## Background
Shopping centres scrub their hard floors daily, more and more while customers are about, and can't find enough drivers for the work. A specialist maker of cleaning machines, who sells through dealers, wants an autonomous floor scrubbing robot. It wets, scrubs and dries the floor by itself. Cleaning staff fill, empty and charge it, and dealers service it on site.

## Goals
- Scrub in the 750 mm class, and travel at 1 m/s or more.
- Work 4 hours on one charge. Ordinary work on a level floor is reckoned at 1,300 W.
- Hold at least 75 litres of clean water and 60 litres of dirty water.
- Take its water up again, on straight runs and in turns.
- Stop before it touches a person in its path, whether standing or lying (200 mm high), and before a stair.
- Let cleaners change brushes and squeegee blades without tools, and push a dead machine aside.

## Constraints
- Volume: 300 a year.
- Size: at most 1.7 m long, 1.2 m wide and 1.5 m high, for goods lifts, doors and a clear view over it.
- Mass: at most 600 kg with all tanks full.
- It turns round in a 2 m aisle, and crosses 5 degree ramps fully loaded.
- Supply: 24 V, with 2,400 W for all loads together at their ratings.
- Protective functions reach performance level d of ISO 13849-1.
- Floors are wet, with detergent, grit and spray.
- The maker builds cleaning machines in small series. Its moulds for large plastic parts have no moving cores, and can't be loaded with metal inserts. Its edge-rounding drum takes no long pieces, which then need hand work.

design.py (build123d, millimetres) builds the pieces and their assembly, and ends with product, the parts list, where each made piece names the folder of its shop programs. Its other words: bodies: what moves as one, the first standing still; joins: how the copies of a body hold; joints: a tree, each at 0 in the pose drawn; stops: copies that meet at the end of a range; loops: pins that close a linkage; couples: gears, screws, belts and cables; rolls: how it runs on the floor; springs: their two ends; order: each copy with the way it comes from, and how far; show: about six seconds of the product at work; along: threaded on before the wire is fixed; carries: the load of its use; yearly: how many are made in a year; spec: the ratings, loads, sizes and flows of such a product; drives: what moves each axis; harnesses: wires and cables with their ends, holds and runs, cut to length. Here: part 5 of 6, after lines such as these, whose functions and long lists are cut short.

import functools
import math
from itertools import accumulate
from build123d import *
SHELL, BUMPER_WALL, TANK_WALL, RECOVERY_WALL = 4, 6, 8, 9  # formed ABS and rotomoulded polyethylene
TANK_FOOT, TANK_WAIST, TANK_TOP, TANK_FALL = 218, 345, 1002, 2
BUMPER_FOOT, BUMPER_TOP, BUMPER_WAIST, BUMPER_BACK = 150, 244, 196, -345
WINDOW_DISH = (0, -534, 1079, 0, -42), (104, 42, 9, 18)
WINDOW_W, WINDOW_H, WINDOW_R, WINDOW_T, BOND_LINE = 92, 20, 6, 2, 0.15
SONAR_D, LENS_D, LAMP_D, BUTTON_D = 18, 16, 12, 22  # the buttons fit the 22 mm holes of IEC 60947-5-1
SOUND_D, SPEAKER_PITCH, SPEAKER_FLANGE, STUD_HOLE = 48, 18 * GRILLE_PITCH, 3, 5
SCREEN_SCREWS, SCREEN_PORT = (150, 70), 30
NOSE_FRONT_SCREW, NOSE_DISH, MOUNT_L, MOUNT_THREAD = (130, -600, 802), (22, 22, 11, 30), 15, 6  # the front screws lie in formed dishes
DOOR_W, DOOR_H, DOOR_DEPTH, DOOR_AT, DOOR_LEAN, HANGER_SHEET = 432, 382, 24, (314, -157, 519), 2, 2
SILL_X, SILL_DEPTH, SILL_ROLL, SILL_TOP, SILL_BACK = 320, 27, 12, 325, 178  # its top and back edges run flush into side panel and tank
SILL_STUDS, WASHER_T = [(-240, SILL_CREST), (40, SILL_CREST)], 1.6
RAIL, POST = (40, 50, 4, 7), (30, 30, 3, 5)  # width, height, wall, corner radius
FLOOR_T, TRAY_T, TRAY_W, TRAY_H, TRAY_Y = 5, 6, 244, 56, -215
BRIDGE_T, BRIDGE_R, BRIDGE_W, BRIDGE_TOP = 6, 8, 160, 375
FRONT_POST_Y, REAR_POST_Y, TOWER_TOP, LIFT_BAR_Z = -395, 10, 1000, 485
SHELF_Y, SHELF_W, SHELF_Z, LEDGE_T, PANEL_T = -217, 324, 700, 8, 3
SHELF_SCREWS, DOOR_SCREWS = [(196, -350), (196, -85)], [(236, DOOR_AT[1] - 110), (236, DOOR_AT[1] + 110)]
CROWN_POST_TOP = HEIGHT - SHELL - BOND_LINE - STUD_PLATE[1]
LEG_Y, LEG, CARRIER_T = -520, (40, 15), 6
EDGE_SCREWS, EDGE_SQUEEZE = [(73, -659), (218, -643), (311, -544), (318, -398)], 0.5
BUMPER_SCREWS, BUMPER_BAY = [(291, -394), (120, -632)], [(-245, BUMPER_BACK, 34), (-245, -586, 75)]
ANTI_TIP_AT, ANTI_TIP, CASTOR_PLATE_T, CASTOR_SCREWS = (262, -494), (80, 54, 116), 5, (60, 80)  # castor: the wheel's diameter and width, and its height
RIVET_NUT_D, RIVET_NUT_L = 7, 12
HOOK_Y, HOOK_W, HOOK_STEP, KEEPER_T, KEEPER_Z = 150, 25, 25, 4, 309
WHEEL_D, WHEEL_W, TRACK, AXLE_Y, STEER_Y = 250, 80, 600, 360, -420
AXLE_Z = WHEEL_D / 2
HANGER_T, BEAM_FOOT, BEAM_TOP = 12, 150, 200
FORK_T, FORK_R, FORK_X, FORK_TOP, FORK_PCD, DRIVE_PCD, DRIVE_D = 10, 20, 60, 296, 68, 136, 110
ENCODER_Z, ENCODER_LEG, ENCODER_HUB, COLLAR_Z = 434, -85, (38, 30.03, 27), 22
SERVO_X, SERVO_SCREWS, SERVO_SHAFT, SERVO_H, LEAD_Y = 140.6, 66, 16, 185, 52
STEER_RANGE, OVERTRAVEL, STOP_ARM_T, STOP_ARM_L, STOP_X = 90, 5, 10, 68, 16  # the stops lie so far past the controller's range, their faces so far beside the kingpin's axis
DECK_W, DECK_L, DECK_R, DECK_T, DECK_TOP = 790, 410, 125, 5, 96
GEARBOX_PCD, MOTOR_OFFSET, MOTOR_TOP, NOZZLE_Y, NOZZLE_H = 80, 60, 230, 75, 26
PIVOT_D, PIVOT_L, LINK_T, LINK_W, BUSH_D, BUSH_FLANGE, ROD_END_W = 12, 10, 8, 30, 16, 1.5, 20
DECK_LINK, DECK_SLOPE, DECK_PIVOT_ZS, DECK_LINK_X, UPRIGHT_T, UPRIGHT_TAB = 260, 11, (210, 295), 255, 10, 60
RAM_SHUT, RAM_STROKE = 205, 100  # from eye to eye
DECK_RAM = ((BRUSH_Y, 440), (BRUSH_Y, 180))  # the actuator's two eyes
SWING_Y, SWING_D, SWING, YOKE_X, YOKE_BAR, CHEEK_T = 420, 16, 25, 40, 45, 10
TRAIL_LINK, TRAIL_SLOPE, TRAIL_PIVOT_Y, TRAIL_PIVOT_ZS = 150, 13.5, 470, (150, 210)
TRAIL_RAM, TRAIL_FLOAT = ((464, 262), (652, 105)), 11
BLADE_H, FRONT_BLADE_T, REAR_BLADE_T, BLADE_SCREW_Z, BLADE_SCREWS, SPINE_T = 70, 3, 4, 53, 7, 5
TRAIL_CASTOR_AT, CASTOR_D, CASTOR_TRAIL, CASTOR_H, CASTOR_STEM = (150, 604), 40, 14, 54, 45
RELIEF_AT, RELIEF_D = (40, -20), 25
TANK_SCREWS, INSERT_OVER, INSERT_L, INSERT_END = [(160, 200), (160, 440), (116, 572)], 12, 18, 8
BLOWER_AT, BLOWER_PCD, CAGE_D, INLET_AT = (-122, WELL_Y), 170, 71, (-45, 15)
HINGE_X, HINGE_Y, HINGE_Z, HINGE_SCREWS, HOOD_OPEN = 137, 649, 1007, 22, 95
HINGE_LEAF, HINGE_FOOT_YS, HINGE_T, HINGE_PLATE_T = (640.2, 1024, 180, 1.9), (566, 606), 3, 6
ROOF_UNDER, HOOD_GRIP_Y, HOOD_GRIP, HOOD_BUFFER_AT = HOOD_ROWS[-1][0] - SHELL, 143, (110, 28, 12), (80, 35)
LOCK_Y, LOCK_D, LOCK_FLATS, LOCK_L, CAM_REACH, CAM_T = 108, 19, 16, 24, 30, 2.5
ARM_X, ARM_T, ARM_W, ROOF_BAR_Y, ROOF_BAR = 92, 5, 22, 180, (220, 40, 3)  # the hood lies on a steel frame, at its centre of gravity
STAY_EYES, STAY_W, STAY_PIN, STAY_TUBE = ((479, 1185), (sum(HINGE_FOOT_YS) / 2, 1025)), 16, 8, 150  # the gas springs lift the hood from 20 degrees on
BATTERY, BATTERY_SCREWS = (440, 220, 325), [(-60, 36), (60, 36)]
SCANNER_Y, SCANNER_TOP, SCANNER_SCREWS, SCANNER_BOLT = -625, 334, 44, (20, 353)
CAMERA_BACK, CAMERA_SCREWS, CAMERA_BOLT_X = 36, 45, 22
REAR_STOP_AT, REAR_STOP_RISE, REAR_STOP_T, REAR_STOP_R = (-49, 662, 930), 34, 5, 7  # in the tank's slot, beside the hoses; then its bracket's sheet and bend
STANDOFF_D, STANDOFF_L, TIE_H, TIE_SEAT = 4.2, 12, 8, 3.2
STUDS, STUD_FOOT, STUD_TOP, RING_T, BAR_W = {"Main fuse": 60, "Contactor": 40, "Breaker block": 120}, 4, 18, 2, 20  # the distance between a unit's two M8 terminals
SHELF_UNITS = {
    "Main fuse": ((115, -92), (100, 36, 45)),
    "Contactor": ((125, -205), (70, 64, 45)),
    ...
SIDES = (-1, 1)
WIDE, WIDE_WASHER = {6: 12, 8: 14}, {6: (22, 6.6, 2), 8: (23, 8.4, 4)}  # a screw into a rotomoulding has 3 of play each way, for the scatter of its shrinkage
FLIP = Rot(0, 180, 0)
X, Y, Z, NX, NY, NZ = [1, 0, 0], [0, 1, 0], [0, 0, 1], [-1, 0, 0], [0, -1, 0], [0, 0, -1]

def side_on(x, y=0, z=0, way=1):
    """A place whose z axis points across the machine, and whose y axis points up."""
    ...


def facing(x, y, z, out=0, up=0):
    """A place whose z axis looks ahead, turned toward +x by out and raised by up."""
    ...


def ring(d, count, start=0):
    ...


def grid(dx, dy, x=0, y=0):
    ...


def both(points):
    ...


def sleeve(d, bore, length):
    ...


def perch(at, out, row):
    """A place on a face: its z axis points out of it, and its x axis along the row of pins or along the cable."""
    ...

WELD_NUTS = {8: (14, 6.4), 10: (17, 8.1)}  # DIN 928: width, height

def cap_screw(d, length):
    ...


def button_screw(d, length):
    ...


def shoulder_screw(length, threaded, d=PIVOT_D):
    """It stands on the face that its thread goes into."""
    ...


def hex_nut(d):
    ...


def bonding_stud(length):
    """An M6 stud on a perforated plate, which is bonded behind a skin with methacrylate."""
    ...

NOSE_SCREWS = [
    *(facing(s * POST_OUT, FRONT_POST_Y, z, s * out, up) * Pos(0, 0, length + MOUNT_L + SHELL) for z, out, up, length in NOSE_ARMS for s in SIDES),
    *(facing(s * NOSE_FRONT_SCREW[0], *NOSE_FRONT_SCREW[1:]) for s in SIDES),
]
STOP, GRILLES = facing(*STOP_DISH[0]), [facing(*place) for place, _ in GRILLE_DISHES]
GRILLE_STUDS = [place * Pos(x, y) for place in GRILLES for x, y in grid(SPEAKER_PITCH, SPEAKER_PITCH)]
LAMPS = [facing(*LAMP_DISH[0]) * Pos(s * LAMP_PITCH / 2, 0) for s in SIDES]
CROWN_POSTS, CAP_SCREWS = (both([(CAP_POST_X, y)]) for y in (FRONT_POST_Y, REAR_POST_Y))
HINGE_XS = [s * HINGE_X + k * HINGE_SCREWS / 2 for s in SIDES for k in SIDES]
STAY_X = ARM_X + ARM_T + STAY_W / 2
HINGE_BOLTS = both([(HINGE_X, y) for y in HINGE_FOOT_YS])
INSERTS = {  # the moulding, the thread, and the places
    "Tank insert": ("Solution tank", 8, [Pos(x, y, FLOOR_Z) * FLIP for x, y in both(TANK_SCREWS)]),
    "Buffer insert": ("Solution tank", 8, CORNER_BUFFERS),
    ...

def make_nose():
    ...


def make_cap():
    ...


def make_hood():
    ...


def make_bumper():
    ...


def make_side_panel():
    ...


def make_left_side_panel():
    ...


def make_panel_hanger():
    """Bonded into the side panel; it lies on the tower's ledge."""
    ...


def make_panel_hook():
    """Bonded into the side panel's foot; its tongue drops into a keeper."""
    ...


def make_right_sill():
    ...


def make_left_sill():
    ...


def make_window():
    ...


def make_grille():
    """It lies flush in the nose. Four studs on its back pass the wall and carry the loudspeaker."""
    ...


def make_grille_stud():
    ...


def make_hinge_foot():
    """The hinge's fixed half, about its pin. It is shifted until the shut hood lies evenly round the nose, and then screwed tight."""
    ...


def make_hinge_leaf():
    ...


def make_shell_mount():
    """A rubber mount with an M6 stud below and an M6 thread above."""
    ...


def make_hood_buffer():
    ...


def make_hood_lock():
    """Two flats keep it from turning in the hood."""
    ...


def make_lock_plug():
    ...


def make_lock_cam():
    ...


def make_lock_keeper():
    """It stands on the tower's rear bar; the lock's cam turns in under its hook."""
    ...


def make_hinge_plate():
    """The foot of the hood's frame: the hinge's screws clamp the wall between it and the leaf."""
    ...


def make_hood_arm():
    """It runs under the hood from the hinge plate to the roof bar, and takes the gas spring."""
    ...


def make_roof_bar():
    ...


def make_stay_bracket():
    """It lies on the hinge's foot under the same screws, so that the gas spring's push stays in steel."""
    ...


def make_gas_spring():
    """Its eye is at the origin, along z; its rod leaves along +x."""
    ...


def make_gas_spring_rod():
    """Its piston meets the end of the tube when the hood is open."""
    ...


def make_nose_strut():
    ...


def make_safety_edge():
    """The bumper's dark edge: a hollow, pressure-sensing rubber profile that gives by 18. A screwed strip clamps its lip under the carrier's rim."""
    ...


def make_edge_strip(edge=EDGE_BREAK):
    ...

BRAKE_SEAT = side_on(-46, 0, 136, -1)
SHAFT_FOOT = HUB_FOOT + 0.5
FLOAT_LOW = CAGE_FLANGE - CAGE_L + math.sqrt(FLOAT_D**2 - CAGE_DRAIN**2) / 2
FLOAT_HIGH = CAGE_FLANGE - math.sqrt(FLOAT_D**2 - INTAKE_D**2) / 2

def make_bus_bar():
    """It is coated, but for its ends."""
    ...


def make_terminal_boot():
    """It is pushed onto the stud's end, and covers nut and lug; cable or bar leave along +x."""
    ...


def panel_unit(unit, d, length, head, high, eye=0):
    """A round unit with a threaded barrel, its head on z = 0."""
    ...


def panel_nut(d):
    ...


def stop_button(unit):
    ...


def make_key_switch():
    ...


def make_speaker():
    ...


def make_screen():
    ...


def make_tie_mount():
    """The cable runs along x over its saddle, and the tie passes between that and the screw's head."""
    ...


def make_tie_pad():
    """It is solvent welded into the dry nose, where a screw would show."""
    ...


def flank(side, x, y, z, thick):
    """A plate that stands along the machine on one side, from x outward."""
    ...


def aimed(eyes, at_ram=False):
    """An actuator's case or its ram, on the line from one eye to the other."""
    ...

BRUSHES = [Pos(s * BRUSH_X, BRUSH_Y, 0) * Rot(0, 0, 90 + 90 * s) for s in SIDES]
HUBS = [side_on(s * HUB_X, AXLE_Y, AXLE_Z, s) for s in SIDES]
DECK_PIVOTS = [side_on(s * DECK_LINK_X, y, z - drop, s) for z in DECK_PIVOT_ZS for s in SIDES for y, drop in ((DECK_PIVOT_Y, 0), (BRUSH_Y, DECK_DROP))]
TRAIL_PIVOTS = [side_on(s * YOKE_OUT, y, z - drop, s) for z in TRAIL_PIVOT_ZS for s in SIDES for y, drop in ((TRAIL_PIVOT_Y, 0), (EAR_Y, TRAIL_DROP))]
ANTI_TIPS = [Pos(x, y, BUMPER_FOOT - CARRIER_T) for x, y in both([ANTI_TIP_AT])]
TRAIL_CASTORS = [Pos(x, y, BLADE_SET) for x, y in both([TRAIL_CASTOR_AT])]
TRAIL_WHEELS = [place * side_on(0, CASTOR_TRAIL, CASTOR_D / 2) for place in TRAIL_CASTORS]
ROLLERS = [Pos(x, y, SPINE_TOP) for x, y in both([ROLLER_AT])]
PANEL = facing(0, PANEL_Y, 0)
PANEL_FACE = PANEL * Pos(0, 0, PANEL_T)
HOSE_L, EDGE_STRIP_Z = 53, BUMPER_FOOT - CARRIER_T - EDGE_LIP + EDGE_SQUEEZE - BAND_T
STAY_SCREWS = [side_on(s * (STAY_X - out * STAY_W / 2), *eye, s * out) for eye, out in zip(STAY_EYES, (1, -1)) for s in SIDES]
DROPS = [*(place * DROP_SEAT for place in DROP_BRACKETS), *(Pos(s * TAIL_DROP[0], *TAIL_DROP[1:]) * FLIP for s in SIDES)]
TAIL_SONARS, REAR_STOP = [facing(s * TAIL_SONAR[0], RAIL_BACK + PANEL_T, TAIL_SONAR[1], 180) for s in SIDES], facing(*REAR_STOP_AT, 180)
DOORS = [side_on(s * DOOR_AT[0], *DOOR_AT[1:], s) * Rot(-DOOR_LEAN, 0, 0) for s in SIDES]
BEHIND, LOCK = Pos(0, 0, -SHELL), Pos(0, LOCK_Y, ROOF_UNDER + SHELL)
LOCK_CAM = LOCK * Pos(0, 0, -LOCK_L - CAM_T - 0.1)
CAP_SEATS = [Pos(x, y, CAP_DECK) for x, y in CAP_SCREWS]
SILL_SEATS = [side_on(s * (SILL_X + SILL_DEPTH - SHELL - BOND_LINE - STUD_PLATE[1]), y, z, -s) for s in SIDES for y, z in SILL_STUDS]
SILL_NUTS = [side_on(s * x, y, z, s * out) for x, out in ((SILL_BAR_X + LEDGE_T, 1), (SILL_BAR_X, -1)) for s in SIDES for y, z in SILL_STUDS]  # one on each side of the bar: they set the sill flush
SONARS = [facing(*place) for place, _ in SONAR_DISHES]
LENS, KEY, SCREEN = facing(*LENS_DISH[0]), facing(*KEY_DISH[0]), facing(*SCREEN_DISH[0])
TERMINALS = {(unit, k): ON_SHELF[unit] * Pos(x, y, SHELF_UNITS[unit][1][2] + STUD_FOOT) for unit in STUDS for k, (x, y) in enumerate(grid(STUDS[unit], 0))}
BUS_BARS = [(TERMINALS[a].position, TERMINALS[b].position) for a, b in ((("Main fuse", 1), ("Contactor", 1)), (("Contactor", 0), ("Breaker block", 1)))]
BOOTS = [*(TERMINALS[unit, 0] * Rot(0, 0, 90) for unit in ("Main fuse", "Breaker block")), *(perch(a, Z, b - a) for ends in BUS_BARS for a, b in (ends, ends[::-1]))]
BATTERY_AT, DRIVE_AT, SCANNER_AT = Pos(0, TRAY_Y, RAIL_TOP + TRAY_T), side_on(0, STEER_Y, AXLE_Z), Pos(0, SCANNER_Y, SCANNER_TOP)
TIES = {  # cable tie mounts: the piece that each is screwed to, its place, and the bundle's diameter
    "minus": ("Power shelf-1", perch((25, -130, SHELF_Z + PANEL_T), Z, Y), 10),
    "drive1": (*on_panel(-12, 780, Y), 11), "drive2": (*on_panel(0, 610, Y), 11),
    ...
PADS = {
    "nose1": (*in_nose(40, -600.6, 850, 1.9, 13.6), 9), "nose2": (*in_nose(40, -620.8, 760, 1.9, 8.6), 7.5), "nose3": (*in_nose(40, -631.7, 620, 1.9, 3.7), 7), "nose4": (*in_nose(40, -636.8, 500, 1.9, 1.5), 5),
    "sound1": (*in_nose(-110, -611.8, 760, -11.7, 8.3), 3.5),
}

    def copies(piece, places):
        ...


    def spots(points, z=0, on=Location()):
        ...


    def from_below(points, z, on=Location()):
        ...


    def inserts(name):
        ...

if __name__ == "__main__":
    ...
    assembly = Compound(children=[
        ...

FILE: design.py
        *copies(panel_unit("Drop sensor", SONAR_D, 36, 24, 4, 16), DROPS),  # Drop sensor
        *copies(panel_unit("Tail sonar", SONAR_D, 36, 24, 4, 16), TAIL_SONARS),  # Tail sonar
        *copies(make_bus_bar(), [perch((a + b) / 2, Z, b - a) for a, b in BUS_BARS]),  # Bus bar
        *copies(hex_nut(8), [place * Pos(0, 0, RING_T) for place in TERMINALS.values()]),  # Terminal nut
        *copies(make_terminal_boot(), BOOTS),  # Terminal boot
        *copies(make_tie_mount(), [place for _, place, _ in TIES.values()]),  # Tie mount
        *copies(button_screw(4, 6), [place * Pos(0, 0, TIE_SEAT) for _, place, _ in TIES.values()]),  # Tie screw
        *copies(make_tie_pad(), [place for _, place, _ in PADS.values()]),  # Tie pad

        Pos(0, 0, 0) * make_bumper(),  # Bumper-1
        *inserts("Bumper insert"),  # Bumper insert
        *copies(cap_screw(8, 20), from_below(both(BUMPER_SCREWS), BUMPER_FOOT - CARRIER_T - WIDE_WASHER[8][2])),  # Bumper screw
        Pos(0, 0, 0) * make_safety_edge(),  # Safety edge-1
        Pos(0, 0, EDGE_STRIP_Z) * make_edge_strip(),  # Edge strip-1
        *copies(button_screw(5, 16), from_below(both(EDGE_SCREWS), EDGE_STRIP_Z)),  # Edge screw
        Pos(0, 0, 0) * make_nose(),  # Nose-1
        *copies(make_nose_strut(), spots(both([NOSE_FRONT_SCREW[::2]]), 0, PANEL_FACE)),  # Nose strut
        *copies(cap_screw(6, 12), from_below(both([NOSE_FRONT_SCREW[::2]]), 0, PANEL)),  # Strut screw
        *copies(make_shell_mount(), [place * BEHIND for place in NOSE_SCREWS]),  # Shell mount
        *copies(button_screw(6, 10), [place * Pos(0, 0, WASHER_T) for place in NOSE_SCREWS]),  # Nose screw
        facing(*WINDOW_DISH[0]) * Pos(0, 0, BOND_LINE) * make_window(),  # Window-1
        *copies(make_grille(), GRILLES),  # Grille
        *copies(make_grille_stud(), GRILLE_STUDS),  # Grille stud
        *copies(make_speaker(), [place * BEHIND * FLIP for place in GRILLES]),  # Speaker
        *copies(hex_nut(3), [place * BEHIND * FLIP * Pos(0, 0, SPEAKER_FLANGE) for place in GRILLE_STUDS]),  # Speaker nut
        SONARS[0] * panel_unit("Sonar", SONAR_D, 28, 33, 4, 22),  # Main sonar-1
        SONARS[1] * panel_unit("Sonar", SONAR_D, 28, 26, 4, 16),  # Low sonar-1
        *copies(panel_unit("Sonar", SONAR_D, 28, 24, 3, 15), SONARS[2:]),  # Band sonar
        *copies(panel_nut(SONAR_D), [*(place * BEHIND for place in SONARS), *(place * Pos(0, 0, -PANEL_T) for place in DROPS + TAIL_SONARS)]),  # Sensor nut
        LENS * panel_unit("Colour camera", LENS_D, 30, 25, 4, 12),  # Colour camera-1
        LENS * BEHIND * panel_nut(LENS_D),  # Camera nut-1
        *copies(panel_unit("Lamp", LAMP_D, 20, 15, 3), LAMPS),  # Lamp
        *copies(panel_nut(LAMP_D), [place * BEHIND for place in LAMPS]),  # Lamp nut
        KEY * make_key_switch(),  # Key switch-1
        STOP * stop_button("Stop button"),  # Stop button-1
        REAR_STOP * stop_button("Rear stop button"),  # Rear stop button-1
        *copies(panel_nut(BUTTON_D), [KEY * BEHIND, STOP * BEHIND, REAR_STOP * Pos(0, 0, -REAR_STOP_T)]),  # Button nut
        Pos(0, 0, 0) * make_cap(),  # Cap-1
        *copies(sleeve(12, 6.4, WASHER_T), CAP_SEATS + NOSE_SCREWS),  # Shell washer
        *copies(bonding_stud(12), from_below(CROWN_POSTS, CROWN_POST_TOP)),  # Crown stud
        *copies(cap_screw(6, 40), from_below(CROWN_POSTS, TOWER_TOP - POST[1])),  # Crown screw
        *copies(button_screw(6, 12), [place * Pos(0, 0, WASHER_T) for place in CAP_SEATS]),  # Cap screw
        SCREEN * make_screen(),  # Screen-1
        *copies(cap_screw(4, 8), from_below(grid(*SCREEN_SCREWS), -SHELL, SCREEN)),  # Screen screw
        side_on(-SILL_X, way=-1) * make_right_sill(),  # Right sill-1
        side_on(SILL_X) * make_left_sill(),  # Left sill-1
        *copies(bonding_stud(25), SILL_SEATS),  # Sill stud
        *copies(hex_nut(6), SILL_NUTS),  # Sill nut
        DOORS[0] * make_side_panel(),  # Side panel-1
        DOORS[1] * make_left_side_panel(),  # Left side panel-1
        *copies(make_panel_hook(), [door * Pos(k * HOOK_Y, 0) for door in DOORS for k in SIDES]),  # Panel hook
        *copies(make_panel_hanger(), [Pos(s * DOOR_SCREWS[0][0], DOOR_AT[1], SHELF_Z) * Rot(0, 0, 90 - 90 * s) for s in SIDES]),  # Panel hanger
        *copies(cap_screw(6, 10), spots(both(DOOR_SCREWS), SHELF_Z + HANGER_SHEET)),  # Hanger screw
        Pos(0, 0, 0) * make_hood(),  # Hood-1
        *copies(make_hinge_foot(), spots(both([(HINGE_X, HINGE_Y)]), HINGE_Z)),  # Hinge foot
        *copies(make_hinge_leaf(), spots(both([(HINGE_X, HINGE_Y)]), HINGE_Z)),  # Hinge leaf
        *inserts("Hinge insert"),  # Hinge insert
        *copies(make_stay_bracket(), [Pos(s * HINGE_X, STAY_EYES[1][0], TANK_TOP + HINGE_T) * Rot(0, 0, 90 - 90 * s) for s in SIDES]),  # Stay bracket
        *copies(sleeve(*WIDE_WASHER[6]), spots(HINGE_BOLTS, TANK_TOP + HINGE_T + ARM_T)),  # Hinge washer
        *copies(button_screw(6, 20), spots(HINGE_BOLTS, TANK_TOP + HINGE_T + ARM_T + WIDE_WASHER[6][2])),  # Hinge screw
        *copies(button_screw(5, 12), [facing(x, *HINGE_LEAF) * Pos(0, 0, 3) for x in HINGE_XS]),  # Hood screw
        *copies(make_hinge_plate(), [facing(s * HINGE_X, *HINGE_LEAF) * BEHIND * FLIP * Rot(0, 0, 90 - 90 * s) for s in SIDES]),  # Hinge plate
        *copies(make_hood_arm(), [flank(s, ARM_X, 0, 0, ARM_T) for s in SIDES]),  # Hood arm
        Pos(0, ROOF_BAR_Y, ROOF_UNDER - ROOF_BAR[2]) * make_roof_bar(),  # Roof bar-1
        *copies(make_gas_spring(), [Pos(s * STAY_X, 0) * aimed(STAY_EYES) for s in SIDES]),  # Gas spring
        *copies(make_gas_spring_rod(), [Pos(s * STAY_X, 0) * aimed(STAY_EYES, True) for s in SIDES]),  # Gas spring rod
        *copies(shoulder_screw(STAY_W, 11, STAY_PIN), STAY_SCREWS),  # Stay screw
        *copies(make_hood_buffer(), spots(both([HOOD_BUFFER_AT]), ROOF_UNDER)),  # Hood buffer
        LOCK * make_hood_lock(),  # Hood lock-1
        LOCK * make_lock_plug(),  # Lock plug-1
        LOCK * BEHIND * panel_nut(LOCK_D),  # Lock nut-1
        LOCK_CAM * make_lock_cam(),  # Lock cam-1
        LOCK_CAM * FLIP * button_screw(6, 8),  # Cam screw-1
        side_on(-ARM_T / 2) * make_lock_keeper(),  # Lock keeper-1
    ])


# ---- Product
def each(name, *numbers):
    """Copies of a piece: the first so many, or from one number to another."""
    first, last = (1, *numbers)[-2:]
    return [f"{name}-{k}" for k in range(first, last + 1)]


def made(names, material, finish, **more):
    return {name: {"folder": name.lower().replace(" ", "_"), "material": material, "finish": finish, **more} for name in names.split(", ")}


def bought(what, finish, grams, *threads, **more):
    return {"bought": what, "finish": finish, "grams": grams, **({"threads": [t for group in threads for t in group]} if threads else {}), **more}


def xyz(place):
    return [round(v, 3) for v in place.position]


def way(place, sign=1):
    return [round(sign * v, 5) for v in place.z_axis.direction]


def thread(d, z0, z1, points=((0, 0),), male=False, pitch=None, on=Location()):
    pitch = pitch or {3: 0.5, 4: 0.7, 5: 0.8, 6: 1, 8: 1.25, 10: 1.5, 12: 1.75}[d]
    return [{"male": male, "d": d, "pitch": pitch, "from": xyz(on * Pos(x, y, z0)), "to": xyz(on * Pos(x, y, z1))} for x, y in points]


def stud_threads(unit):
    top = SHELF_UNITS[unit][1][2]
    return thread(8, top + STUD_FOOT, top + STUD_TOP, grid(STUDS[unit], 0), male=True)


def barrel(d, length):
    return thread(d, 0, -length, male=True, pitch=1)


def put(names, side=None, travel=60, **more):
    return {"put": [names] if isinstance(names, str) else names, **({"from": side, "travel": travel} if side else {}), **more}


def along_own(names, places, travel=30, sign=1):
    """One step a copy, each along its own axis."""
    return [put(name, way(place, sign), travel) for name, place in zip(names, places)]


def hinge(name, on, at, axis, moves=None, **more):
    return {"name": name, "type": "hinge", "on": on, "moves": moves or name, "at": list(at), "axis": axis, **more}


def joined(names, others, how):
    """Each of names with the copy of others that lies beside it."""
    names, others = ([n] if isinstance(n, str) else n for n in (names, others))
    return [[name, others[k * len(others) // len(names)], how] for k, name in enumerate(names)]


HANDS = [(1, "right", NX), (2, "left", X)]  # as the machine drives; the number of that side's copies, and the way out
SILVER, BLUE, BLACK, DARK, STEEL, RUBBER = "#bdbcba paint", "#27477f plastic", "#17181a paint", "black plastic", "zinc steel", "black rubber"
DRIVE = "wheel drive motor 24 V 700 W, planetary gearbox 30:1, PU wheel 250 x 80, spring-applied brake with a latching hand release and a switch that this opens, two-channel safety encoder"
STEERING = "servo motor 24 V 200 W with CAN driver, safe torque off and planetary gearbox 50:1"
GEARMOTOR = "permanent-magnet gear motor 24 V 450 W, helical gearbox 12:1, 200 rpm"
ACTUATOR = "linear actuator 24 V 1000 N, 100 mm stroke, self-locking lead screw, end switches and potentiometer"
DISC_BRUSH = "disc brush 372, polypropylene bristles, steel ring for a magnetic hub"
LEVEL, SIDE_LEVEL = (f"{kind} float switch with compression grommet, M8 socket" for kind in ("upright", "hinged side-entry"))
SWIVEL, GAS_SPRING = "swivel castor 40 with an M10 x 45 stem", "gas spring 15/6, 120 N, 100 stroke, damped at its end stop"
FIXED_CASTOR = "compact heavy-duty fixed castor 80 x 54 with top plate 100 x 85"
CAM_LOCK = "quarter-turn cam lock 19 x 16, keyed like the key switch; its tumblers hold it at both ends"
ENCODER, TAPER, HINGE = "hollow-shaft absolute safety encoder 24 V, two channels, 30 bore, set-screw collar", "tapered roller bearing 30207", "adjustable strap hinge 40 wide"
WELDED_FRAME = "Rail, Cross member, Axle hanger, Axle beam, Swing lug, Link hanger, Bumper leg, Bumper carrier, Outrigger, Sill bar, Floor plate, Steering bridge, Bridge end, Steering stop, Front post, Rear post, Tower bar, Camera bar, Tower side, Ledge, Lift lug, Cap post, Lower nose arm, Upper nose arm, Guard post, Panel keeper, Drop bracket, Deck stop, Lock keeper, Inlet bracket, Right tail bracket, Left tail bracket"

STANDARD = {  # every screw into metal, but the hand knobs, is set with a medium threadlocker that plastics bear
    "ISO4762 M10x35": "Fork screw", "ISO4762 M8x20": "Drive screw, Tank screw, Bumper screw", "ISO4762 M8x16": "Gearbox screw, Hub screw, Battery screw",
    "ISO4762 M6x40": "Crown screw", "ISO4762 M6x25": "Blower screw", "ISO4762 M6x20": "Housing screw", "ISO4762 M6x16": "Servo screw", "ISO4762 M6x12": "Strut screw", "ISO4762 M6x10": "Encoder screw, Shelf screw, Bracket screw, Hanger screw",
    "ISO4762 M5x16": "Unit screw, Computer screw", "ISO4762 M5x10": "Inlet screw", "ISO4762 M4x10": "Scanner screw, Plumbing screw", "ISO4762 M4x8": "Screen screw", "ISO4762 M3x8": "Board screw, Camera screw",
    "ISO7380 M6x20": "Hinge screw", "ISO7380 M6x12": "Cap screw", "ISO7380 M6x10": "Chain guard screw, Nose screw, Castor screw", "ISO7380 M6x8": "Cam screw",
    "ISO7380 M5x16": "Guard screw, Tower screw, Edge screw", "ISO7380 M5x12": "Skirt screw, Hood screw", "ISO7380 M4x6": "Tie screw", "ISO4026 M4x10": "Pinion set screw", "ISO4026 M4x5": "Encoder set screw",
    "ISO4032 M12": "Nozzle nut", "ISO4032 M8": "Terminal nut", "ISO4032 M6": "Sill nut", "ISO4032 M3": "Speaker nut", "ISO7040 M20": "Axle nut", "ISO7040 M16": "Wheel nut", "ISO7040 M10": "Castor nut", "ISO4035 M10": "Height nut", "ISO7089 M16": "Wheel washer", "ISO7089 M6": "Shell washer",
    "BEARING 6205": "Wheel bearing inner ring, Wheel bearing outer ring", "MAGNET 12x10": "Hub magnet", "STANDOFF M3x12": "Standoff",
}
WET = "Gearbox screw, Hub screw, Skirt screw, Guard screw, Nozzle nut, Castor nut, Height nut, Plumbing screw, Blower screw, Hinge screw, Edge screw, Tie screw, Sill nut".split(", ")
PIECES = {
    **made(WELDED_FRAME + ", Fork", "structural steel S355", BLACK),
    **made("Battery tray, Chain guard, Deck plate, Deck rim, Deck upright, Deck lug, Deck fin, Side guard, Yoke block, Yoke cheek, Carrier plate, Carrier ear, Hinge plate, Hood arm, Roof bar, Stay bracket", "mild steel S235", BLACK),
    **made("Deck link, Squeegee link, Wheel spacer", "mild steel S235", STEEL),
    **made("Stop arm", "structural steel S355", STEEL),
    **made("Stub axle, Kingpin, Bearing housing, Sprocket", "steel C45", STEEL),
    **made("Lift pin, Squeegee pin, Swing pin", "stainless steel 420", "stainless steel"),
    **made("Centring spring", "stainless spring steel 301", "stainless steel"),
    **made("Pin spacer, Edge strip, Cage flange, Cage rod, Cage floor", "stainless steel 304", "stainless steel"),
    **made("Squeegee spine, Front rib, Rear rib, Suction stub, Squeegee handle, Exhaust pipe, Hose holder, Stop bracket, Front band, Rear band, Skirt band", "stainless steel 304", BLACK),
    **made("Grille", "stainless steel 304", "#8e8b8a paint"),
    **made("Link bush, Swing bush", "phosphor bronze", "bronze"),
    **made("Bus bar", "copper", "#a02020 paint"),
    **made("Brush hub, Nose strut, Crown post", "aluminium 6061-T6", "aluminium"),
    **made("Power shelf, Control panel, Scanner bracket, Camera bracket, Panel hanger, Panel hook", "aluminium 5052-H32", "aluminium"),
    **made("Deck skirt, Rear skirt, Front blade, Rear blade, End seal", "rubber NR", RUBBER),
    **made("Hatch gasket, Blower gasket, Float seat", "foam", "black foam"),
    **made("Tip roller", "acetal (POM)", DARK),
    **made("Debris basket", "PP", "grey plastic"),
    **made("Hatch lid", "acrylic", "clear"),
    **made("Window", "acrylic", "#1c1210 plastic"),
    **made("Nose, Cap", "ABS", SILVER),
    **made("Hood, Side panel, Left side panel, Right sill, Left sill", "ABS", BLUE),
    **made("Solution tank", "HDPE", BLUE),
    **made("Bumper", "HDPE", "#192a4d plastic"),
    **made("Recovery tank", "HDPE", "#55595e plastic"),
    **made("Control board", "FR4", "green"),
    **{name: {"bought": what, **({"finish": "stainless steel"} if name in WET else {})} for what, names in STANDARD.items() for name in names.split(", ")},
    "Rear wheel": bought("wheel 250 x 80, polyurethane tread on a cast iron centre, for two 6205", "#202124 rubber", 7000, material="cast iron"),
    "Anti-tip castor": bought(FIXED_CASTOR, "blackened steel", 770),
    "Anti-tip wheel": bought(FIXED_CASTOR, DARK, 330),
    "Squeegee castor": bought(SWIVEL, "stainless steel", 55, thread(10, CASTOR_H, CASTOR_H + CASTOR_STEM, male=True)),
    "Swivel fork": bought(SWIVEL, "stainless steel", 55),
    "Squeegee wheel": bought(SWIVEL, "grey plastic", 32),
    "Bearing cup": bought(TAPER, "steel", 120),
    "Bearing cone": bought(TAPER, "steel", 210),
    "Kingpin seal": bought("shaft seal 45 x 72 x 8", RUBBER, 25, material="rubber NBR"),
    "Kingpin nut": bought("self-locking bearing nut M35 x 1.5", STEEL, 70, thread(35, 0, 8, pitch=1.5)),
    "Drive unit": bought(DRIVE, BLACK, 13000, thread(8, FORK_X, FORK_X - 14, ring(DRIVE_PCD, 6)), thread(8, 0, -12, on=BRAKE_SEAT)),
    "Brake lever": bought("handle M8 x 62 for a hand release", BLACK, 35, thread(8, 0, -10, male=True)),
    "Drive wheel": bought(DRIVE, "#202124 plastic", 7000),
    "Steering servo": bought(STEERING, BLACK, 2600),
    "Servo shaft": bought(STEERING, "steel", 120),
    "Pinion": bought("sprocket 06B-1, 19 teeth, bore 16 with keyway", "blackened steel", 280, thread(4, 21, 10.3, on=side_on(0, 0, 16))),
    "Pinion key": bought("parallel key DIN 6885 A 5 x 5 x 20", "steel", 4),
    "Hub key": bought("parallel key DIN 6885 A 6 x 6 x 25", "stainless steel", 7),
    "Wide washer": bought("heavy washer DIN 6340 8.4 x 23 x 4", STEEL, 11),
    "Hinge washer": bought("washer ISO 7094 6.6 x 22 x 2", "stainless steel", 5),
    "Hub washer": bought("washer 8.4 x 28 x 2", "stainless steel", 9),
    "Chain": bought("roller chain 06B-1, 70 links", "steel", 270),
    "Steering encoder": bought(ENCODER, DARK, 130),
    "Encoder hub": bought(ENCODER, "aluminium", 25, thread(4, ENCODER_HUB[0] / 2, ENCODER_HUB[1] / 2 - 0.2, on=side_on(0, 0, COLLAR_Z, -1))),
    "Drive pin": bought("grooved pin ISO 8740 8 x 24", "stainless steel", 9),
    "Brush motor": bought(GEARMOTOR, BLACK, 8200, thread(8, 0, 16, ring(GEARBOX_PCD, 4, 45))),
    "Brush shaft": bought(GEARMOTOR, "stainless steel", 320, thread(8, SHAFT_FOOT, SHAFT_FOOT + 19)),
    "Brush": bought(DISC_BRUSH, "#26282c plastic", 2200),
    "Brush ring": bought(DISC_BRUSH, STEEL, 110, material="mild steel S235"),
    "Skirt spacer": bought("spacer 5.3 x 9 x 5", "stainless steel", 2),
    "Deck glide": bought("acetal glide 36 x 8 with an M8 stud", DARK, 16, thread(8, 0, -12, male=True)),
    "Nozzle": bought("bulkhead hose elbow M12 for 8 mm hose", "brass", 40, thread(12, 0, -22, male=True)),
    **{name: bought(f"shoulder screw 12 x {long} with a short M10 thread", "stainless steel", 20 + long, thread(10, 0, -10, male=True)) for name, long in (("Pivot screw", PIVOT_L), ("Rod screw", ROD_END_W))},
    **{name: bought(f"turnbuckle link M12 with two PTFE-lined rod ends, {long} between eyes", "stainless steel", grams) for name, long, grams in (("Deck rod", DECK_LINK, 380), ("Squeegee rod", TRAIL_LINK, 285))},
    "Stay screw": bought("shoulder screw ISO 7379 8 x 16, M6", "stainless steel", 14, thread(6, 0, -11, male=True)),
    "Blade screw": bought("knurled thumb screw DIN 464 M5 x 12", "stainless steel", 16, thread(5, 0, -12, male=True)),
    "Roller screw": bought("shoulder screw ISO 7379 12 x 30, M10", "stainless steel", 52, thread(10, 0, -16, male=True)),
    **{name: bought(f"square weld nut DIN 928 M{d}", "stainless steel", d, thread(d, 0, -WELD_NUTS[d][1]), material="stainless steel 304") for name, d in (("Knob nut", 8), ("Roller nut", 10))},
    "Rivet nut": bought("knurled rivet nut M5 with a flush head", STEEL, 2, thread(5, 0, RIVET_NUT_L)),
    "Actuator": bought(ACTUATOR, "aluminium", 950),
    "Ram": bought(ACTUATOR, "chrome", 200, material="steel C45"),
    "Pin clip": {"bought": "DIN6799 8"},
    "Swing clip": {"bought": "DIN6799 12"},
    "Spring anchor": bought("spring anchor screw M6 with eye", "stainless steel", 10, thread(6, 0, -10, male=True)),
    "Squeegee knob": bought("star knob 50, M8 x 20", DARK, 36, thread(8, 0, -20, male=True)),
    "Hatch knob": bought("star knob 50, M8 x 24", DARK, 38, thread(8, 0, -24, male=True)),
    **{name: bought(f"closed heat-set insert M{d}, {d + INSERT_OVER + 0.6} over its knurl", "brass", 3.5 * d, thread(d, 0, 2 - INSERT_L), material="brass") for name, (_, d, _) in INSERTS.items()},
    "Tank tap": bought("spin-weld tank outlet with tap, for 12 mm hose", DARK, 25, material="HDPE"),
    "Pod drain": bought("spin-weld drain 20 with screw cap", DARK, 7, material="HDPE"),
    "Filler cap": bought("vented push-in filler cap 46", RUBBER, 45, material="rubber EPDM"),
    "Vent plug": bought("push-in plug 12", RUBBER, 3, material="rubber EPDM"),
    "Corner buffer": bought("rubber buffer 34 x 16 with an M8 stud", RUBBER, 28, thread(8, 0, -12, male=True), material="rubber NR"),
    "Level switch": bought(LEVEL, DARK, 26),
    "Switch grommet": bought(LEVEL, RUBBER, 5, material="rubber EPDM"),
    "Side switch": bought(SIDE_LEVEL, DARK, 26),
    "Side switch grommet": bought(SIDE_LEVEL, RUBBER, 5, material="rubber EPDM"),
    "Strainer": bought("in-line strainer with clear bowl, for 12 mm hose", "clear", 140),
    "Pump": bought("diaphragm pump 24 V 30 W, 4 l/min", DARK, 650),
    "Solenoid valve": bought("solenoid valve 24 V 6 W, normally closed, twin outlet", DARK, 200),
    "Solution hose": bought("hose 12 x 18", "#2050c0 rubber", 9, material="rubber EPDM"),
    "Pump hose": bought("hose 12 x 18, 410 long", "#2050c0 rubber", 70, material="rubber EPDM"),
    "Hose clamp": bought("worm-drive hose clip 12 to 20", "stainless steel", 9),
    "Cuff clamp": bought("worm-drive hose clip 32 to 50", "stainless steel", 15),
    "Exhaust hose": bought("rubber elbow hose 38, legs cut to length", RUBBER, 260, material="rubber EPDM"),
    "Lid spacer": bought("spacer 8.4 x 18 x 4", "white plastic", 1, material="ABS"),
    "Drain elbow": bought("spin-weld hose elbow 38", DARK, 45, material="HDPE"),
    "Inlet elbow": bought("hose elbow 38", "grey plastic", 55, material="ABS"),
    "Drain hose": bought("corrugated drain hose 38 x 700 with cuff and cap", RUBBER, 500, material="rubber EPDM"),
    "Float ball": bought("hollow float ball 60", "white plastic", 16, material="PP"),
    "Intake filter": bought("washable demister sock of reticulated foam, 70 x 100", "black foam", 8, material="foam"),
    "Relief valve": bought("vacuum relief valve M25 with face seal: it opens at 9 kPa, and passes 20 l/s at 10", DARK, 40, barrel(RELIEF_D, 16)),
    "Blower": bought("brushless bypass vacuum blower 24 V 500 W with soft-start driver, 7 kPa at work and 16 sealed", "#8a8d92 paint", 2900),
    "Battery": bought("LiFePO4 battery 24 V 240 Ah in a steel case, with protection board (BMS), thermistors and fused auxiliary outlet", "#3a3d42 paint", 58000, thread(8, TRAY_T - TRAY_W / 2, 20 - TRAY_W / 2, BATTERY_SCREWS, on=facing(0, 0, -TRAY_T))),
    "Main fuse": bought("bolt-down fuse 150 A in its holder", "#a02020 plastic", 150, stud_threads("Main fuse")),
    "Contactor": bought("main contactor 24 V 200 A with mirror contact", DARK, 550, stud_threads("Contactor")),
    "Breaker block": bought("distribution block 24 V with breakers of 45, 45, 25 and 15 A and a minus bar", DARK, 600, stud_threads("Breaker block")),
    "Traction driver": bought("traction motor driver 24 V 70 A with precharge, brake output, encoder input, CAN and safe torque off", "aluminium", 800),
    "Brush driver": bought("two-channel motor driver 24 V 2 x 40 A with CAN and enable input", "aluminium", 800),
    "Charge inlet": bought("charge inlet SB50 with a 50 A fuse and an interlock contact that the plug opens", "#a02020 plastic", 130),
    "Inlet cap": bought("tethered dust cap for an SB50 inlet", RUBBER, 20, material="rubber EPDM"),
    "Safety controller": bought("programmable two-channel safety controller 24 V 4 W, PL d: pulse-tested inputs and outputs, speed and angle monitor, CAN", "#d8b420 plastic", 320),
    "Terminal boot": bought("insulating boot for an M8 stud", RUBBER, 9, material="rubber EPDM"),
    "Grommet": bought("grommet for a 40 hole", RUBBER, 6, material="rubber EPDM"),
    "Computer": bought("fanless computer 24 V 40 W with Wi-Fi and inertial unit", "#2a2c30 paint", 1400),
    "Scanner": bought("safety laser scanner 24 V 4 W, 270 degrees, two OSSD outputs, four fields switched by two complementary pairs, Ethernet", DARK, 250, thread(4, 0, -8, grid(SCANNER_SCREWS, SCANNER_SCREWS))),
    "Depth camera": bought("stereo depth camera, USB 5 V 2 W", "aluminium", 75, thread(3, 0, 6, grid(CAMERA_SCREWS, 0))),
    "Safety edge": bought("pressure-sensing safety edge, two normally closed contacts", RUBBER, 1300, material="rubber EPDM"),
    "Shell mount": bought("rubber mount 20 x 15, M6 male and female", RUBBER, 16, thread(6, 0, -MOUNT_THREAD), thread(6, -MOUNT_L, -MOUNT_L - 10, male=True), material="rubber NR"),
    **{name: bought(f"bonding stud M6 x {long} on a perforated plate 23", "stainless steel", grams, thread(6, 0, long, male=True), material="stainless steel 316") for name, long, grams in (("Crown stud", 12, 7), ("Sill stud", 25, 10))},
    "Grille stud": bought("weld stud ISO 13918 PT M3 x 12", "stainless steel", 0.7, thread(3, -1.5, -12, male=True), material="stainless steel 304"),
    "Speaker": bought("loudspeaker 68 on a square flange, 8 ohm 3 W", DARK, 110),
    "Main sonar": bought("ultrasonic sensor M18, 5 V, 4 m", DARK, 30, barrel(SONAR_D, 28)),
    "Low sonar": bought("ultrasonic sensor M18, 5 V, 1 m", "#3a3430 plastic", 25, barrel(SONAR_D, 28)),
    "Drop sensor": bought("sealed time-of-flight floor sensor M18, 24 V 1 W, its contact closed while it sees the floor at the taught distance", DARK, 35, barrel(SONAR_D, 36)),
    "Tail sonar": bought("sealed ultrasonic safety sensor M18, 24 V 1 W, 110 degree beam, two OSSD outputs", DARK, 35, barrel(SONAR_D, 36)),
    "Band sonar": bought("ultrasonic sensor M18, 5 V, 2 m", "#a9a7a3 plastic", 25, barrel(SONAR_D, 28)),
    "Colour camera": bought("barrel camera M16, USB 5 V 1 W", DARK, 25, barrel(LENS_D, 30)),
    "Lamp": bought("LED indicator M12, 24 V", "#45403e plastic", 8, barrel(LAMP_D, 20)),
    "Key switch": bought("key switch 22", DARK, 50, barrel(BUTTON_D, 40)),
    "Stop button": bought("latching emergency stop button 22, two NC contacts", "#3c1014 plastic", 55, barrel(BUTTON_D, 42)),
    "Rear stop button": bought("sealed latching emergency stop button 22, two NC contacts, M8 socket", "#b01818 plastic", 60, barrel(BUTTON_D, 42)),
    **{name: bought(f"panel nut M{d} x 1", DARK, 2, thread(d, 0, -4, pitch=1)) for name, d in (("Sensor nut", SONAR_D), ("Camera nut", LENS_D), ("Lamp nut", LAMP_D), ("Button nut", BUTTON_D), ("Relief nut", RELIEF_D), ("Lock nut", LOCK_D))},
    "Screen": bought("sealed touch screen 7 inch, USB-C 5 V 4 W", DARK, 380, thread(4, 0, 6, grid(*SCREEN_SCREWS))),
    "Hinge foot": bought(HINGE, "stainless steel", 110),
    "Hinge leaf": bought(HINGE, "stainless steel", 40),
    "Hood buffer": bought("self-adhesive rubber buffer 24 x 8 x 5", RUBBER, 1, material="rubber EPDM"),
    "Hood lock": bought(CAM_LOCK, "chrome", 25, barrel(LOCK_D, LOCK_L)),
    "Lock plug": bought(CAM_LOCK, "chrome", 18, thread(6, -LOCK_L - CAM_T, 7 - LOCK_L)),
    "Lock cam": bought("straight cam 30 with a square hole 8", STEEL, 12),
    "Gas spring": bought(GAS_SPRING, BLACK, 85),
    "Gas spring rod": bought(GAS_SPRING, "chrome", 45, material="steel C45"),
    "Tie mount": bought("cable tie saddle 16 x 12 for an M4 screw", DARK, 1, material="PA6"),
    "Tie pad": bought("cable tie pad 20 x 16 for solvent cement", DARK, 1, material="ABS"),
}

DECK_SCREWS, TRAIL_SCREWS = (each("Rod screw", k, k + 3) + each("Pivot screw", k, k + 3) for k in (1, 5))
BODIES = {
    "frame": ["Rail-1"],
    "fork": ["Fork-1", "Kingpin-1", "Kingpin nut-1", "Sprocket-1", "Stop arm-1", "Drive unit-1", "Brake lever-1", "Encoder hub-1", "Encoder set screw-1", *each("Bearing cone", 2), *each("Fork screw", 4), *each("Drive screw", 6)],
    "drive wheel": ["Drive wheel-1"],
    "pinion": ["Pinion-1", "Servo shaft-1", "Pinion key-1", "Pinion set screw-1"],
    "deck": ["Deck plate-1", "Lift pin-2", "Pin clip-2", "Deck skirt-1", "Rear skirt-1", *each("Skirt spacer", 12), *each("Skirt screw", 8), *each("Guard screw", 4), *each("Gearbox screw", 8), *DECK_SCREWS[1::2],
             *(c for name in ("Deck rim", "Deck upright", "Deck lug", "Deck fin", "Skirt band", "Side guard", "Brush motor", "Nozzle", "Nozzle nut") for c in each(name, 2))],
    "yoke": ["Yoke block-1", "Squeegee pin-1", "Pin clip-3", "Spring anchor-1", "Spring anchor-3", *each("Yoke cheek", 2), *each("Swing bush", 2), *each("Pin spacer", 2), *TRAIL_SCREWS[::2]],
    "squeegee": ["Carrier plate-1", "Squeegee spine-1", "Suction stub-1", "Squeegee pin-2", "Pin clip-4", *each("Pin spacer", 3, 4), *TRAIL_SCREWS[1::2], *each("Blade screw", 2 * BLADE_SCREWS),
                 *(f"{end} {name}-1" for end in ("Front", "Rear") for name in ("rib", "blade", "band")),
                 *(c for name in ("Carrier ear", "Squeegee castor", "Height nut", "Castor nut", "Squeegee handle", "Roller screw", "Squeegee knob", "Knob nut", "Roller nut", "End seal") for c in each(name, 2))],
    "deck actuator": ["Actuator-1"], "deck ram": ["Ram-1"], "squeegee actuator": ["Actuator-2"], "squeegee ram": ["Ram-2"],
    "float": ["Float ball-1"],
    "hood lock": ["Lock plug-1", "Lock cam-1", "Cam screw-1"],
    "hood": ["Hood-1", "Hood lock-1", "Lock nut-1", *each("Hinge leaf", 2), *each("Hinge plate", 2), *each("Hood screw", 4), *each("Hood buffer", 2), *each("Hood arm", 2), "Roof bar-1", *each("Stay screw", 2)],
    **{f"{tool.lower()} link {k}": [f"{tool} rod-{k}"] for tool in ("Deck", "Squeegee") for k in (1, 2)},
    **{f"{tool.lower()} link {k + 2}": [f"{tool} link-{k}", *each("Link bush", n + 2 * k - 1, n + 2 * k)] for tool, n in (("Deck", 0), ("Squeegee", 4)) for k in (1, 2)},
    **{f"{hand} wheel": [f"Rear wheel-{k}", *each("Wheel bearing outer ring", 2 * k - 1, 2 * k)] for k, hand, _ in HANDS},
    **{f"{hand} brush": [*(f"{name}-{k}" for name in ("Brush shaft", "Brush hub", "Hub key", "Hub washer", "Hub screw", "Brush", "Brush ring")), *each("Drive pin", 3 * k - 2, 3 * k), *each("Hub magnet", 3 * k - 2, 3 * k)] for k, hand, _ in HANDS},
    **{f"{hand} {name.lower()}": [f"{name}-{k}"] for k, hand, _ in HANDS for name in ("Tip roller", "Swivel fork", "Squeegee wheel", "Anti-tip wheel", "Gas spring", "Gas spring rod")},
}

DECK_STROKE, TRAIL_STROKE = (round(math.dist(*eyes)) - RAM_SHUT for eyes in (DECK_RAM, TRAIL_RAM))  # from the floor until the ram is home
JOINTS = [
    hinge("steering", "frame", (0, STEER_Y, BRIDGE_TOP), Z, "fork", range=[-STEER_RANGE, STEER_RANGE]),
    hinge("traction", "fork", (0, STEER_Y, AXLE_Z), X, "drive wheel"),
    hinge("pinion", "frame", (SERVO_X, STEER_Y, BRIDGE_TOP), Z),
    *(hinge(f"deck link {k + 1}", "frame", xyz(at), X) for k, at in enumerate(DECK_PIVOTS[::2])),
    hinge("deck pivot", "deck link 1", xyz(DECK_PIVOTS[1]), X, "deck"),
    hinge("deck actuator", "frame", (0, *DECK_RAM[0]), X),
    {"name": "deck lift", "type": "slide", "on": "deck actuator", "moves": "deck ram", "at": [0, *DECK_RAM[1]], "axis": Z, "range": [DECK_STROKE - RAM_STROKE, DECK_STROKE]},
    hinge("squeegee swing", "frame", (0, SWING_Y, BEAM_TOP), Z, "yoke", range=[-SWING, SWING]),
    *(hinge(f"squeegee link {k + 1}", "yoke", xyz(at), X) for k, at in enumerate(TRAIL_PIVOTS[::2])),
    hinge("squeegee pivot", "squeegee link 1", xyz(TRAIL_PIVOTS[1]), X, "squeegee"),
    hinge("squeegee actuator", "yoke", (0, *TRAIL_RAM[0]), X),
    {"name": "squeegee lift", "type": "slide", "on": "squeegee actuator", "moves": "squeegee ram", "at": [0, *TRAIL_RAM[1]], "axis": list(-aimed(TRAIL_RAM).x_axis.direction), "range": [-TRAIL_FLOAT, TRAIL_STROKE]},
    *(hinge(f"{hand} wheel", "frame", xyz(HUBS[k - 1]), X) for k, hand, _ in HANDS),
    *(hinge(f"{hand} brush", "deck", xyz(BRUSHES[k - 1] * Pos(0, 0, DECK_TOP)), Z) for k, hand, _ in HANDS),
    *(hinge(f"{hand} tip roller", "squeegee", xyz(ROLLERS[k - 1]), Z) for k, hand, _ in HANDS),
    *(hinge(f"{hand} swivel fork", "squeegee", xyz(TRAIL_CASTORS[k - 1] * Pos(0, 0, CASTOR_H - 7)), Z) for k, hand, _ in HANDS),
    *(hinge(f"{hand} squeegee wheel", f"{hand} swivel fork", xyz(TRAIL_WHEELS[k - 1]), X) for k, hand, _ in HANDS),
    *(hinge(f"{hand} anti-tip wheel", "frame", xyz(ANTI_TIPS[k - 1] * Pos(0, 0, ANTI_TIP[0] / 2 - ANTI_TIP[2])), X) for k, hand, _ in HANDS),
    {"name": "float", "type": "slide", "on": "frame", "moves": "float", "at": [*BLOWER_AT, TANK_TOP + FLOAT_LOW], "axis": Z, "range": [0, round(FLOAT_HIGH - FLOAT_LOW, 1)], "holds_by": "load"},
    hinge("hood", "frame", (0, HINGE_Y, HINGE_Z), NX, range=[0, HOOD_OPEN], holds_by=["Gas spring-1", "Gas spring rod-1"], after={"hood lock": 90}),
    hinge("hood lock", "hood", xyz(LOCK), Z, range=[0, 90], holds_by=["Hood lock-1", "Lock plug-1"]),
    *(hinge(f"{hand} gas spring", "hood", (out[0] * STAY_X, *STAY_EYES[0]), X) for _, hand, out in HANDS),
    *({"name": f"{hand} gas spring rod", "type": "slide", "on": f"{hand} gas spring", "moves": f"{hand} gas spring rod", "at": [out[0] * STAY_X, *STAY_EYES[1]], "axis": list(aimed(STAY_EYES).x_axis.direction)} for _, hand, out in HANDS),
]
LOOPS = [
    *({"between": [f"deck link {k}", "deck"], "at": xyz(DECK_PIVOTS[2 * k - 1]), "axis": X} for k in (2, 3, 4)),
    *({"between": [f"squeegee link {k}", "squeegee"], "at": xyz(TRAIL_PIVOTS[2 * k - 1]), "axis": X} for k in (2, 3, 4)),
    {"between": ["deck ram", "deck"], "at": [0, *DECK_RAM[1]], "axis": X},
    {"between": ["squeegee ram", "squeegee"], "at": [0, *TRAIL_RAM[1]], "axis": X},
    *({"between": [f"{hand} gas spring rod", "frame"], "at": [out[0] * STAY_X, *STAY_EYES[1]], "axis": X} for _, hand, out in HANDS),
]

SONAR_COPIES = ["Main sonar-1", "Low sonar-1", *each("Band sonar", 2)]
SIDE_PANELS, TAIL_BRACKETS = ["Side panel-1", "Left side panel-1"], ["Right tail bracket-1", "Left tail bracket-1"]
RAILS, FRONT_POSTS, REAR_POSTS = each("Rail", 2), each("Front post", 2), each("Rear post", 2)
WELDS = [  # MIG fillet welds, stitched along plates; stainless pieces are TIG welded, the exhaust pipe with 309L filler; the plastic outlets are spin welded, the grilles' studs by capacitor discharge
    *((RAILS, name) for name in ("Cross member-1", "Cross member-2", "Floor plate-1", "Battery tray-1", "Steering bridge-1")),
    *((each(name, 2), RAILS) for name in ("Axle hanger", "Link hanger", "Bumper leg", "Rear post", "Deck stop")),
    (each("Outrigger", 4), RAILS), (each("Outrigger", 4), each("Sill bar", 2)), (each("Axle hanger", 2), "Axle beam-1"), (each("Swing lug", 2), "Axle beam-1"), (each("Bumper leg", 2), "Bumper carrier-1"),
    (FRONT_POSTS, "Steering bridge-1"), (REAR_POSTS, "Tower bar-1"), (FRONT_POSTS, "Camera bar-1"), (REAR_POSTS, "Tower bar-2"), (each("Lift lug", 2), "Tower bar-1"),
    *((each(name, 2), posts) for name in ("Tower side", "Ledge") for posts in (FRONT_POSTS, REAR_POSTS)),
    (each("Cap post", 2), "Tower bar-2"), (each("Lower nose arm", 2), FRONT_POSTS), (each("Upper nose arm", 2), FRONT_POSTS),
    (each("Guard post", 4) + each("Bridge end", 2) + each("Steering stop", 2), "Steering bridge-1"), (each("Panel keeper", 4), each("Sill bar", 2)), ("Exhaust pipe-1", "Floor plate-1"),
    (["Hose holder-1", "Stop bracket-1"], "Exhaust pipe-1"), (each("Drop bracket", 2), RAILS), (TAIL_BRACKETS, RAILS), ("Inlet bracket-1", "Rear post-2"), ("Lock keeper-1", "Tower bar-2"),
    (each("Grille stud", 8), each("Grille", 2)), (each("Hood arm", 2), "Roof bar-1"), (each("Hinge plate", 2), each("Hood arm", 2)),
    *((each(name, 2), "Deck plate-1") for name in ("Deck rim", "Deck upright", "Deck lug", "Deck fin")),
    (each("Yoke cheek", 2), "Yoke block-1"), (each("Carrier ear", 2), "Carrier plate-1"), (["Front rib-1", "Rear rib-1", "Suction stub-1", *each("Knob nut", 2), *each("Roller nut", 2), *each("Squeegee handle", 2)], "Squeegee spine-1"),
    (each("Cage rod", 4), "Cage floor-1"), (each("Cage rod", 4), "Cage flange-1"), (["Tank tap-1", *each("Pod drain", 2)], "Solution tank-1"), ("Drain elbow-1", "Recovery tank-1"),
]
PRESS_FITS = [
    (each("Wheel bearing outer ring", 4), each("Rear wheel", 2)), ([*each("Bearing cup", 2), "Kingpin seal-1"], "Bearing housing-1"),
    (each("Link bush", 4), each("Deck link", 2)), (each("Link bush", 5, 8), each("Squeegee link", 2)), (each("Swing bush", 2), "Yoke block-1"), (each("Drive pin", 6), each("Brush hub", 2)),
    ([*each("Standoff", 6), *each("Grommet", 2)], "Control panel-1"), ([*each("Vent plug", 2), "Filler cap-1", "Side switch grommet-1"], "Solution tank-1"), ("Switch grommet-1", "Recovery tank-1"),
    (each("Terminal boot", 6), [f"{unit}-1" for unit in ("Main fuse", "Breaker block", "Main fuse", "Contactor", "Contactor", "Breaker block")]),
    # Hoses are stretched over their spigots, the filter over its cage and the dust cap over the inlet
    ("Intake filter-1", "Cage floor-1"), ("Inlet cap-1", "Charge inlet-1"), ("Drain hose-1", "Drain elbow-1"), (["Blower-1", "Exhaust pipe-1"], "Exhaust hose-1"),
    (each("Solution hose", 2), ["Tank tap-1", "Pump-1"]), (each("Solution hose", 2), ["Strainer-1", "Solenoid valve-1"]), ("Pump hose-1", "Strainer-1"), ("Pump hose-1", "Pump-1"),
]
CLAMPS = [(each("Hose clamp", 4), each("Solution hose", 2)), (each("Hose clamp", 5, 6), "Pump hose-1"), (each("Cuff clamp", 2), ["Drain hose-1", "Exhaust hose-1"])]
CRIMPS = [  # rivet nuts are upset behind the wall; they are drawn without that bulge
    (each("Rivet nut", 4), FRONT_POSTS), (each("Rivet nut", 5, 6), "Camera bar-1"), (each("Rivet nut", 7, 12), "Control panel-1"), (each("Rivet nut", 13, 22), "Power shelf-1"),
]
TIE_MOUNTS = dict(zip(TIES | PADS, each("Tie mount", len(TIES)) + each("Tie pad", len(PADS))))
BONDS = [
    (each("Tie pad", len(PADS)), "Nose-1"),
    (each("Hub magnet", 6), each("Brush hub", 2)), (["Hatch gasket-1", "Inlet elbow-1", *each("Lid spacer", 2)], "Hatch lid-1"),
    ("Float seat-1", "Cage flange-1"), ("Blower gasket-1", "Blower-1"), (each("End seal", 2), "Squeegee spine-1"),
    ("Window-1", "Nose-1"), (each("Panel hanger", 2), SIDE_PANELS), (each("Panel hook", 4), SIDE_PANELS),
    (each("Crown stud", 2), "Cap-1"), (each("Sill stud", 4), ["Right sill-1", "Left sill-1"]),
    ([*each("Hinge plate", 2), *each("Hood buffer", 2), "Roof bar-1"], "Hood-1"),
]


def group(name, *steps):
    return {"group": name, "steps": list(steps)}


def tie_mounts(*hosts):
    """Screws on the tie mounts of these pieces."""
    return [put(f"{piece}-{k}", way(place), 15) for k, (host, place, _) in enumerate(TIES.values(), 1) if host in hosts for piece in ("Tie mount", "Tie screw")]


def link_steps(tool, first):
    """Screws on a bushed link and a turnbuckle from each side."""
    steps = []
    for k, hand, out in HANDS:
        pair, name = (first + 2 * k - 2, first + 2 * k - 1), f"{hand} {tool.lower()} link"
        steps += [group(name, put(f"{tool} link-{k}"), put(each("Link bush", *pair), [-out[0], 0, 0], 15)), put(f"@{name}", out, 30), put(each("Pivot screw", *pair), out, 25),
                  put(f"{tool} rod-{k}", out, 30), put(each("Rod screw", *pair), out, 35)]
    return steps


def moulded(name):
    """A moulding and its inserts."""
    return [put(f"{name}-1"), *(step for insert, (host, _, places) in INSERTS.items() if host == name for step in along_own(each(insert, len(places)), places, 20))]


ORDER = [
    # The frame is welded in a jig, and coated
    put("Rail-1"), put(each("Cross member", 2), Z), put("Rail-2", X), put(each("Axle hanger", 2), NZ), put("Axle beam-1", Y, 150), put(each("Swing lug", 2), Y),
    put(each("Link hanger", 2), NZ), put(each("Bumper leg", 2) + each("Deck stop", 2), NZ), put("Bumper carrier-1", NZ), put(each("Outrigger", 4), NZ), put(each("Sill bar", 2), NZ),
    group("bridge", put("Steering bridge-1"), put(each("Bridge end", 2) + each("Steering stop", 2), NZ)),
    put("Floor plate-1", Z), put("@bridge", Z), put("Battery tray-1", Z), put(FRONT_POSTS + REAR_POSTS, Z), put("Tower bar-1", Y), put(each("Lift lug", 2), NZ),
    put(["Tower bar-2", "Camera bar-1"], Z), *(put([f"Ledge-{k}", f"Tower side-{k}", f"Lower nose arm-{k}", f"Upper nose arm-{k}"], out, 80) for k, _, out in HANDS),
    put([*each("Cap post", 2), *each("Panel keeper", 4), "Lock keeper-1", "Exhaust pipe-1"], Z), put(["Hose holder-1", "Inlet bracket-1"], X), put(each("Guard post", 4), NZ),
    put(each("Drop bracket", 2), NY), put([*TAIL_BRACKETS, "Stop bracket-1"], Y),
    put(each("Rivet nut", 4), NY, 20), put(each("Rivet nut", 5, 6), Z, 20),
    *tie_mounts(*RAILS, "Cross member-2", "Bumper carrier-1", "Steering bridge-1", *FRONT_POSTS, *REAR_POSTS, "Camera bar-1", *each("Tower bar", 2), *each("Tower side", 2)),
    # Wheels and steering
    *(step for k, hand, out in HANDS for step in (
        put(f"Stub axle-{k}", out), put(f"Axle nut-{k}", [-out[0], 0, 0], 40),
        group(f"{hand} hub", put(f"Rear wheel-{k}"), put([f"Wheel bearing {r} ring-{2 * k - 1}" for r in ("inner", "outer")], [-out[0], 0, 0], 30), put(f"Wheel spacer-{k}", out),
              put([f"Wheel bearing {r} ring-{2 * k}" for r in ("inner", "outer")], out, 50)),
        put(f"@{hand} hub", out, 100), put(f"Wheel washer-{k}", out), put(f"Wheel nut-{k}", out), put([f"Anti-tip castor-{k}", f"Anti-tip wheel-{k}"], NZ, 20))),
    put(each("Castor screw", 8), NZ, 20),
    group("head bearing", put("Bearing housing-1"), put(["Bearing cup-1", "Bearing cone-1"], NZ, 40), put("Kingpin seal-1", NZ, 20)),
    put("@head bearing", Z), put(each("Housing screw", 6), path=[[0, 0, 70], [0, -400, 0]]),
    group("steered wheel", put("Fork-1"), put("Kingpin-1", Z, 20), put("Sprocket-1", Z, 170), put("Stop arm-1", Z, 170), put(each("Fork screw", 4), Z, 40), put(["Drive unit-1", "Drive wheel-1"], NX, 220), put(each("Drive screw", 6), X, 30),
          put("Brake lever-1", way(DRIVE_AT * BRAKE_SEAT), 20)),
    put("@steered wheel", NZ, 330), put(["Bearing cup-2", "Bearing cone-2"], Z, 70), put("Kingpin nut-1", Z, 50),
    put(["Steering encoder-1", "Encoder hub-1"], Z, 40), put("Encoder screw-1", Z, 20), put("Encoder set screw-1", NX, 20),
    group("servo", put(["Steering servo-1", "Servo shaft-1"]), put("Pinion key-1", X, 10), put("Pinion-1", NZ, 30), put("Pinion set screw-1", X, 20)),
    put("@servo", Z, 90), put(each("Servo screw", 4), path=[[0, 0, 210], [0, -400, 0]]), put("Chain-1", in_place="opened"),
    put("Chain guard-1", NY, 140), put("Chain guard-2", Y, 100), put(each("Chain guard screw", 4), NZ, 20),
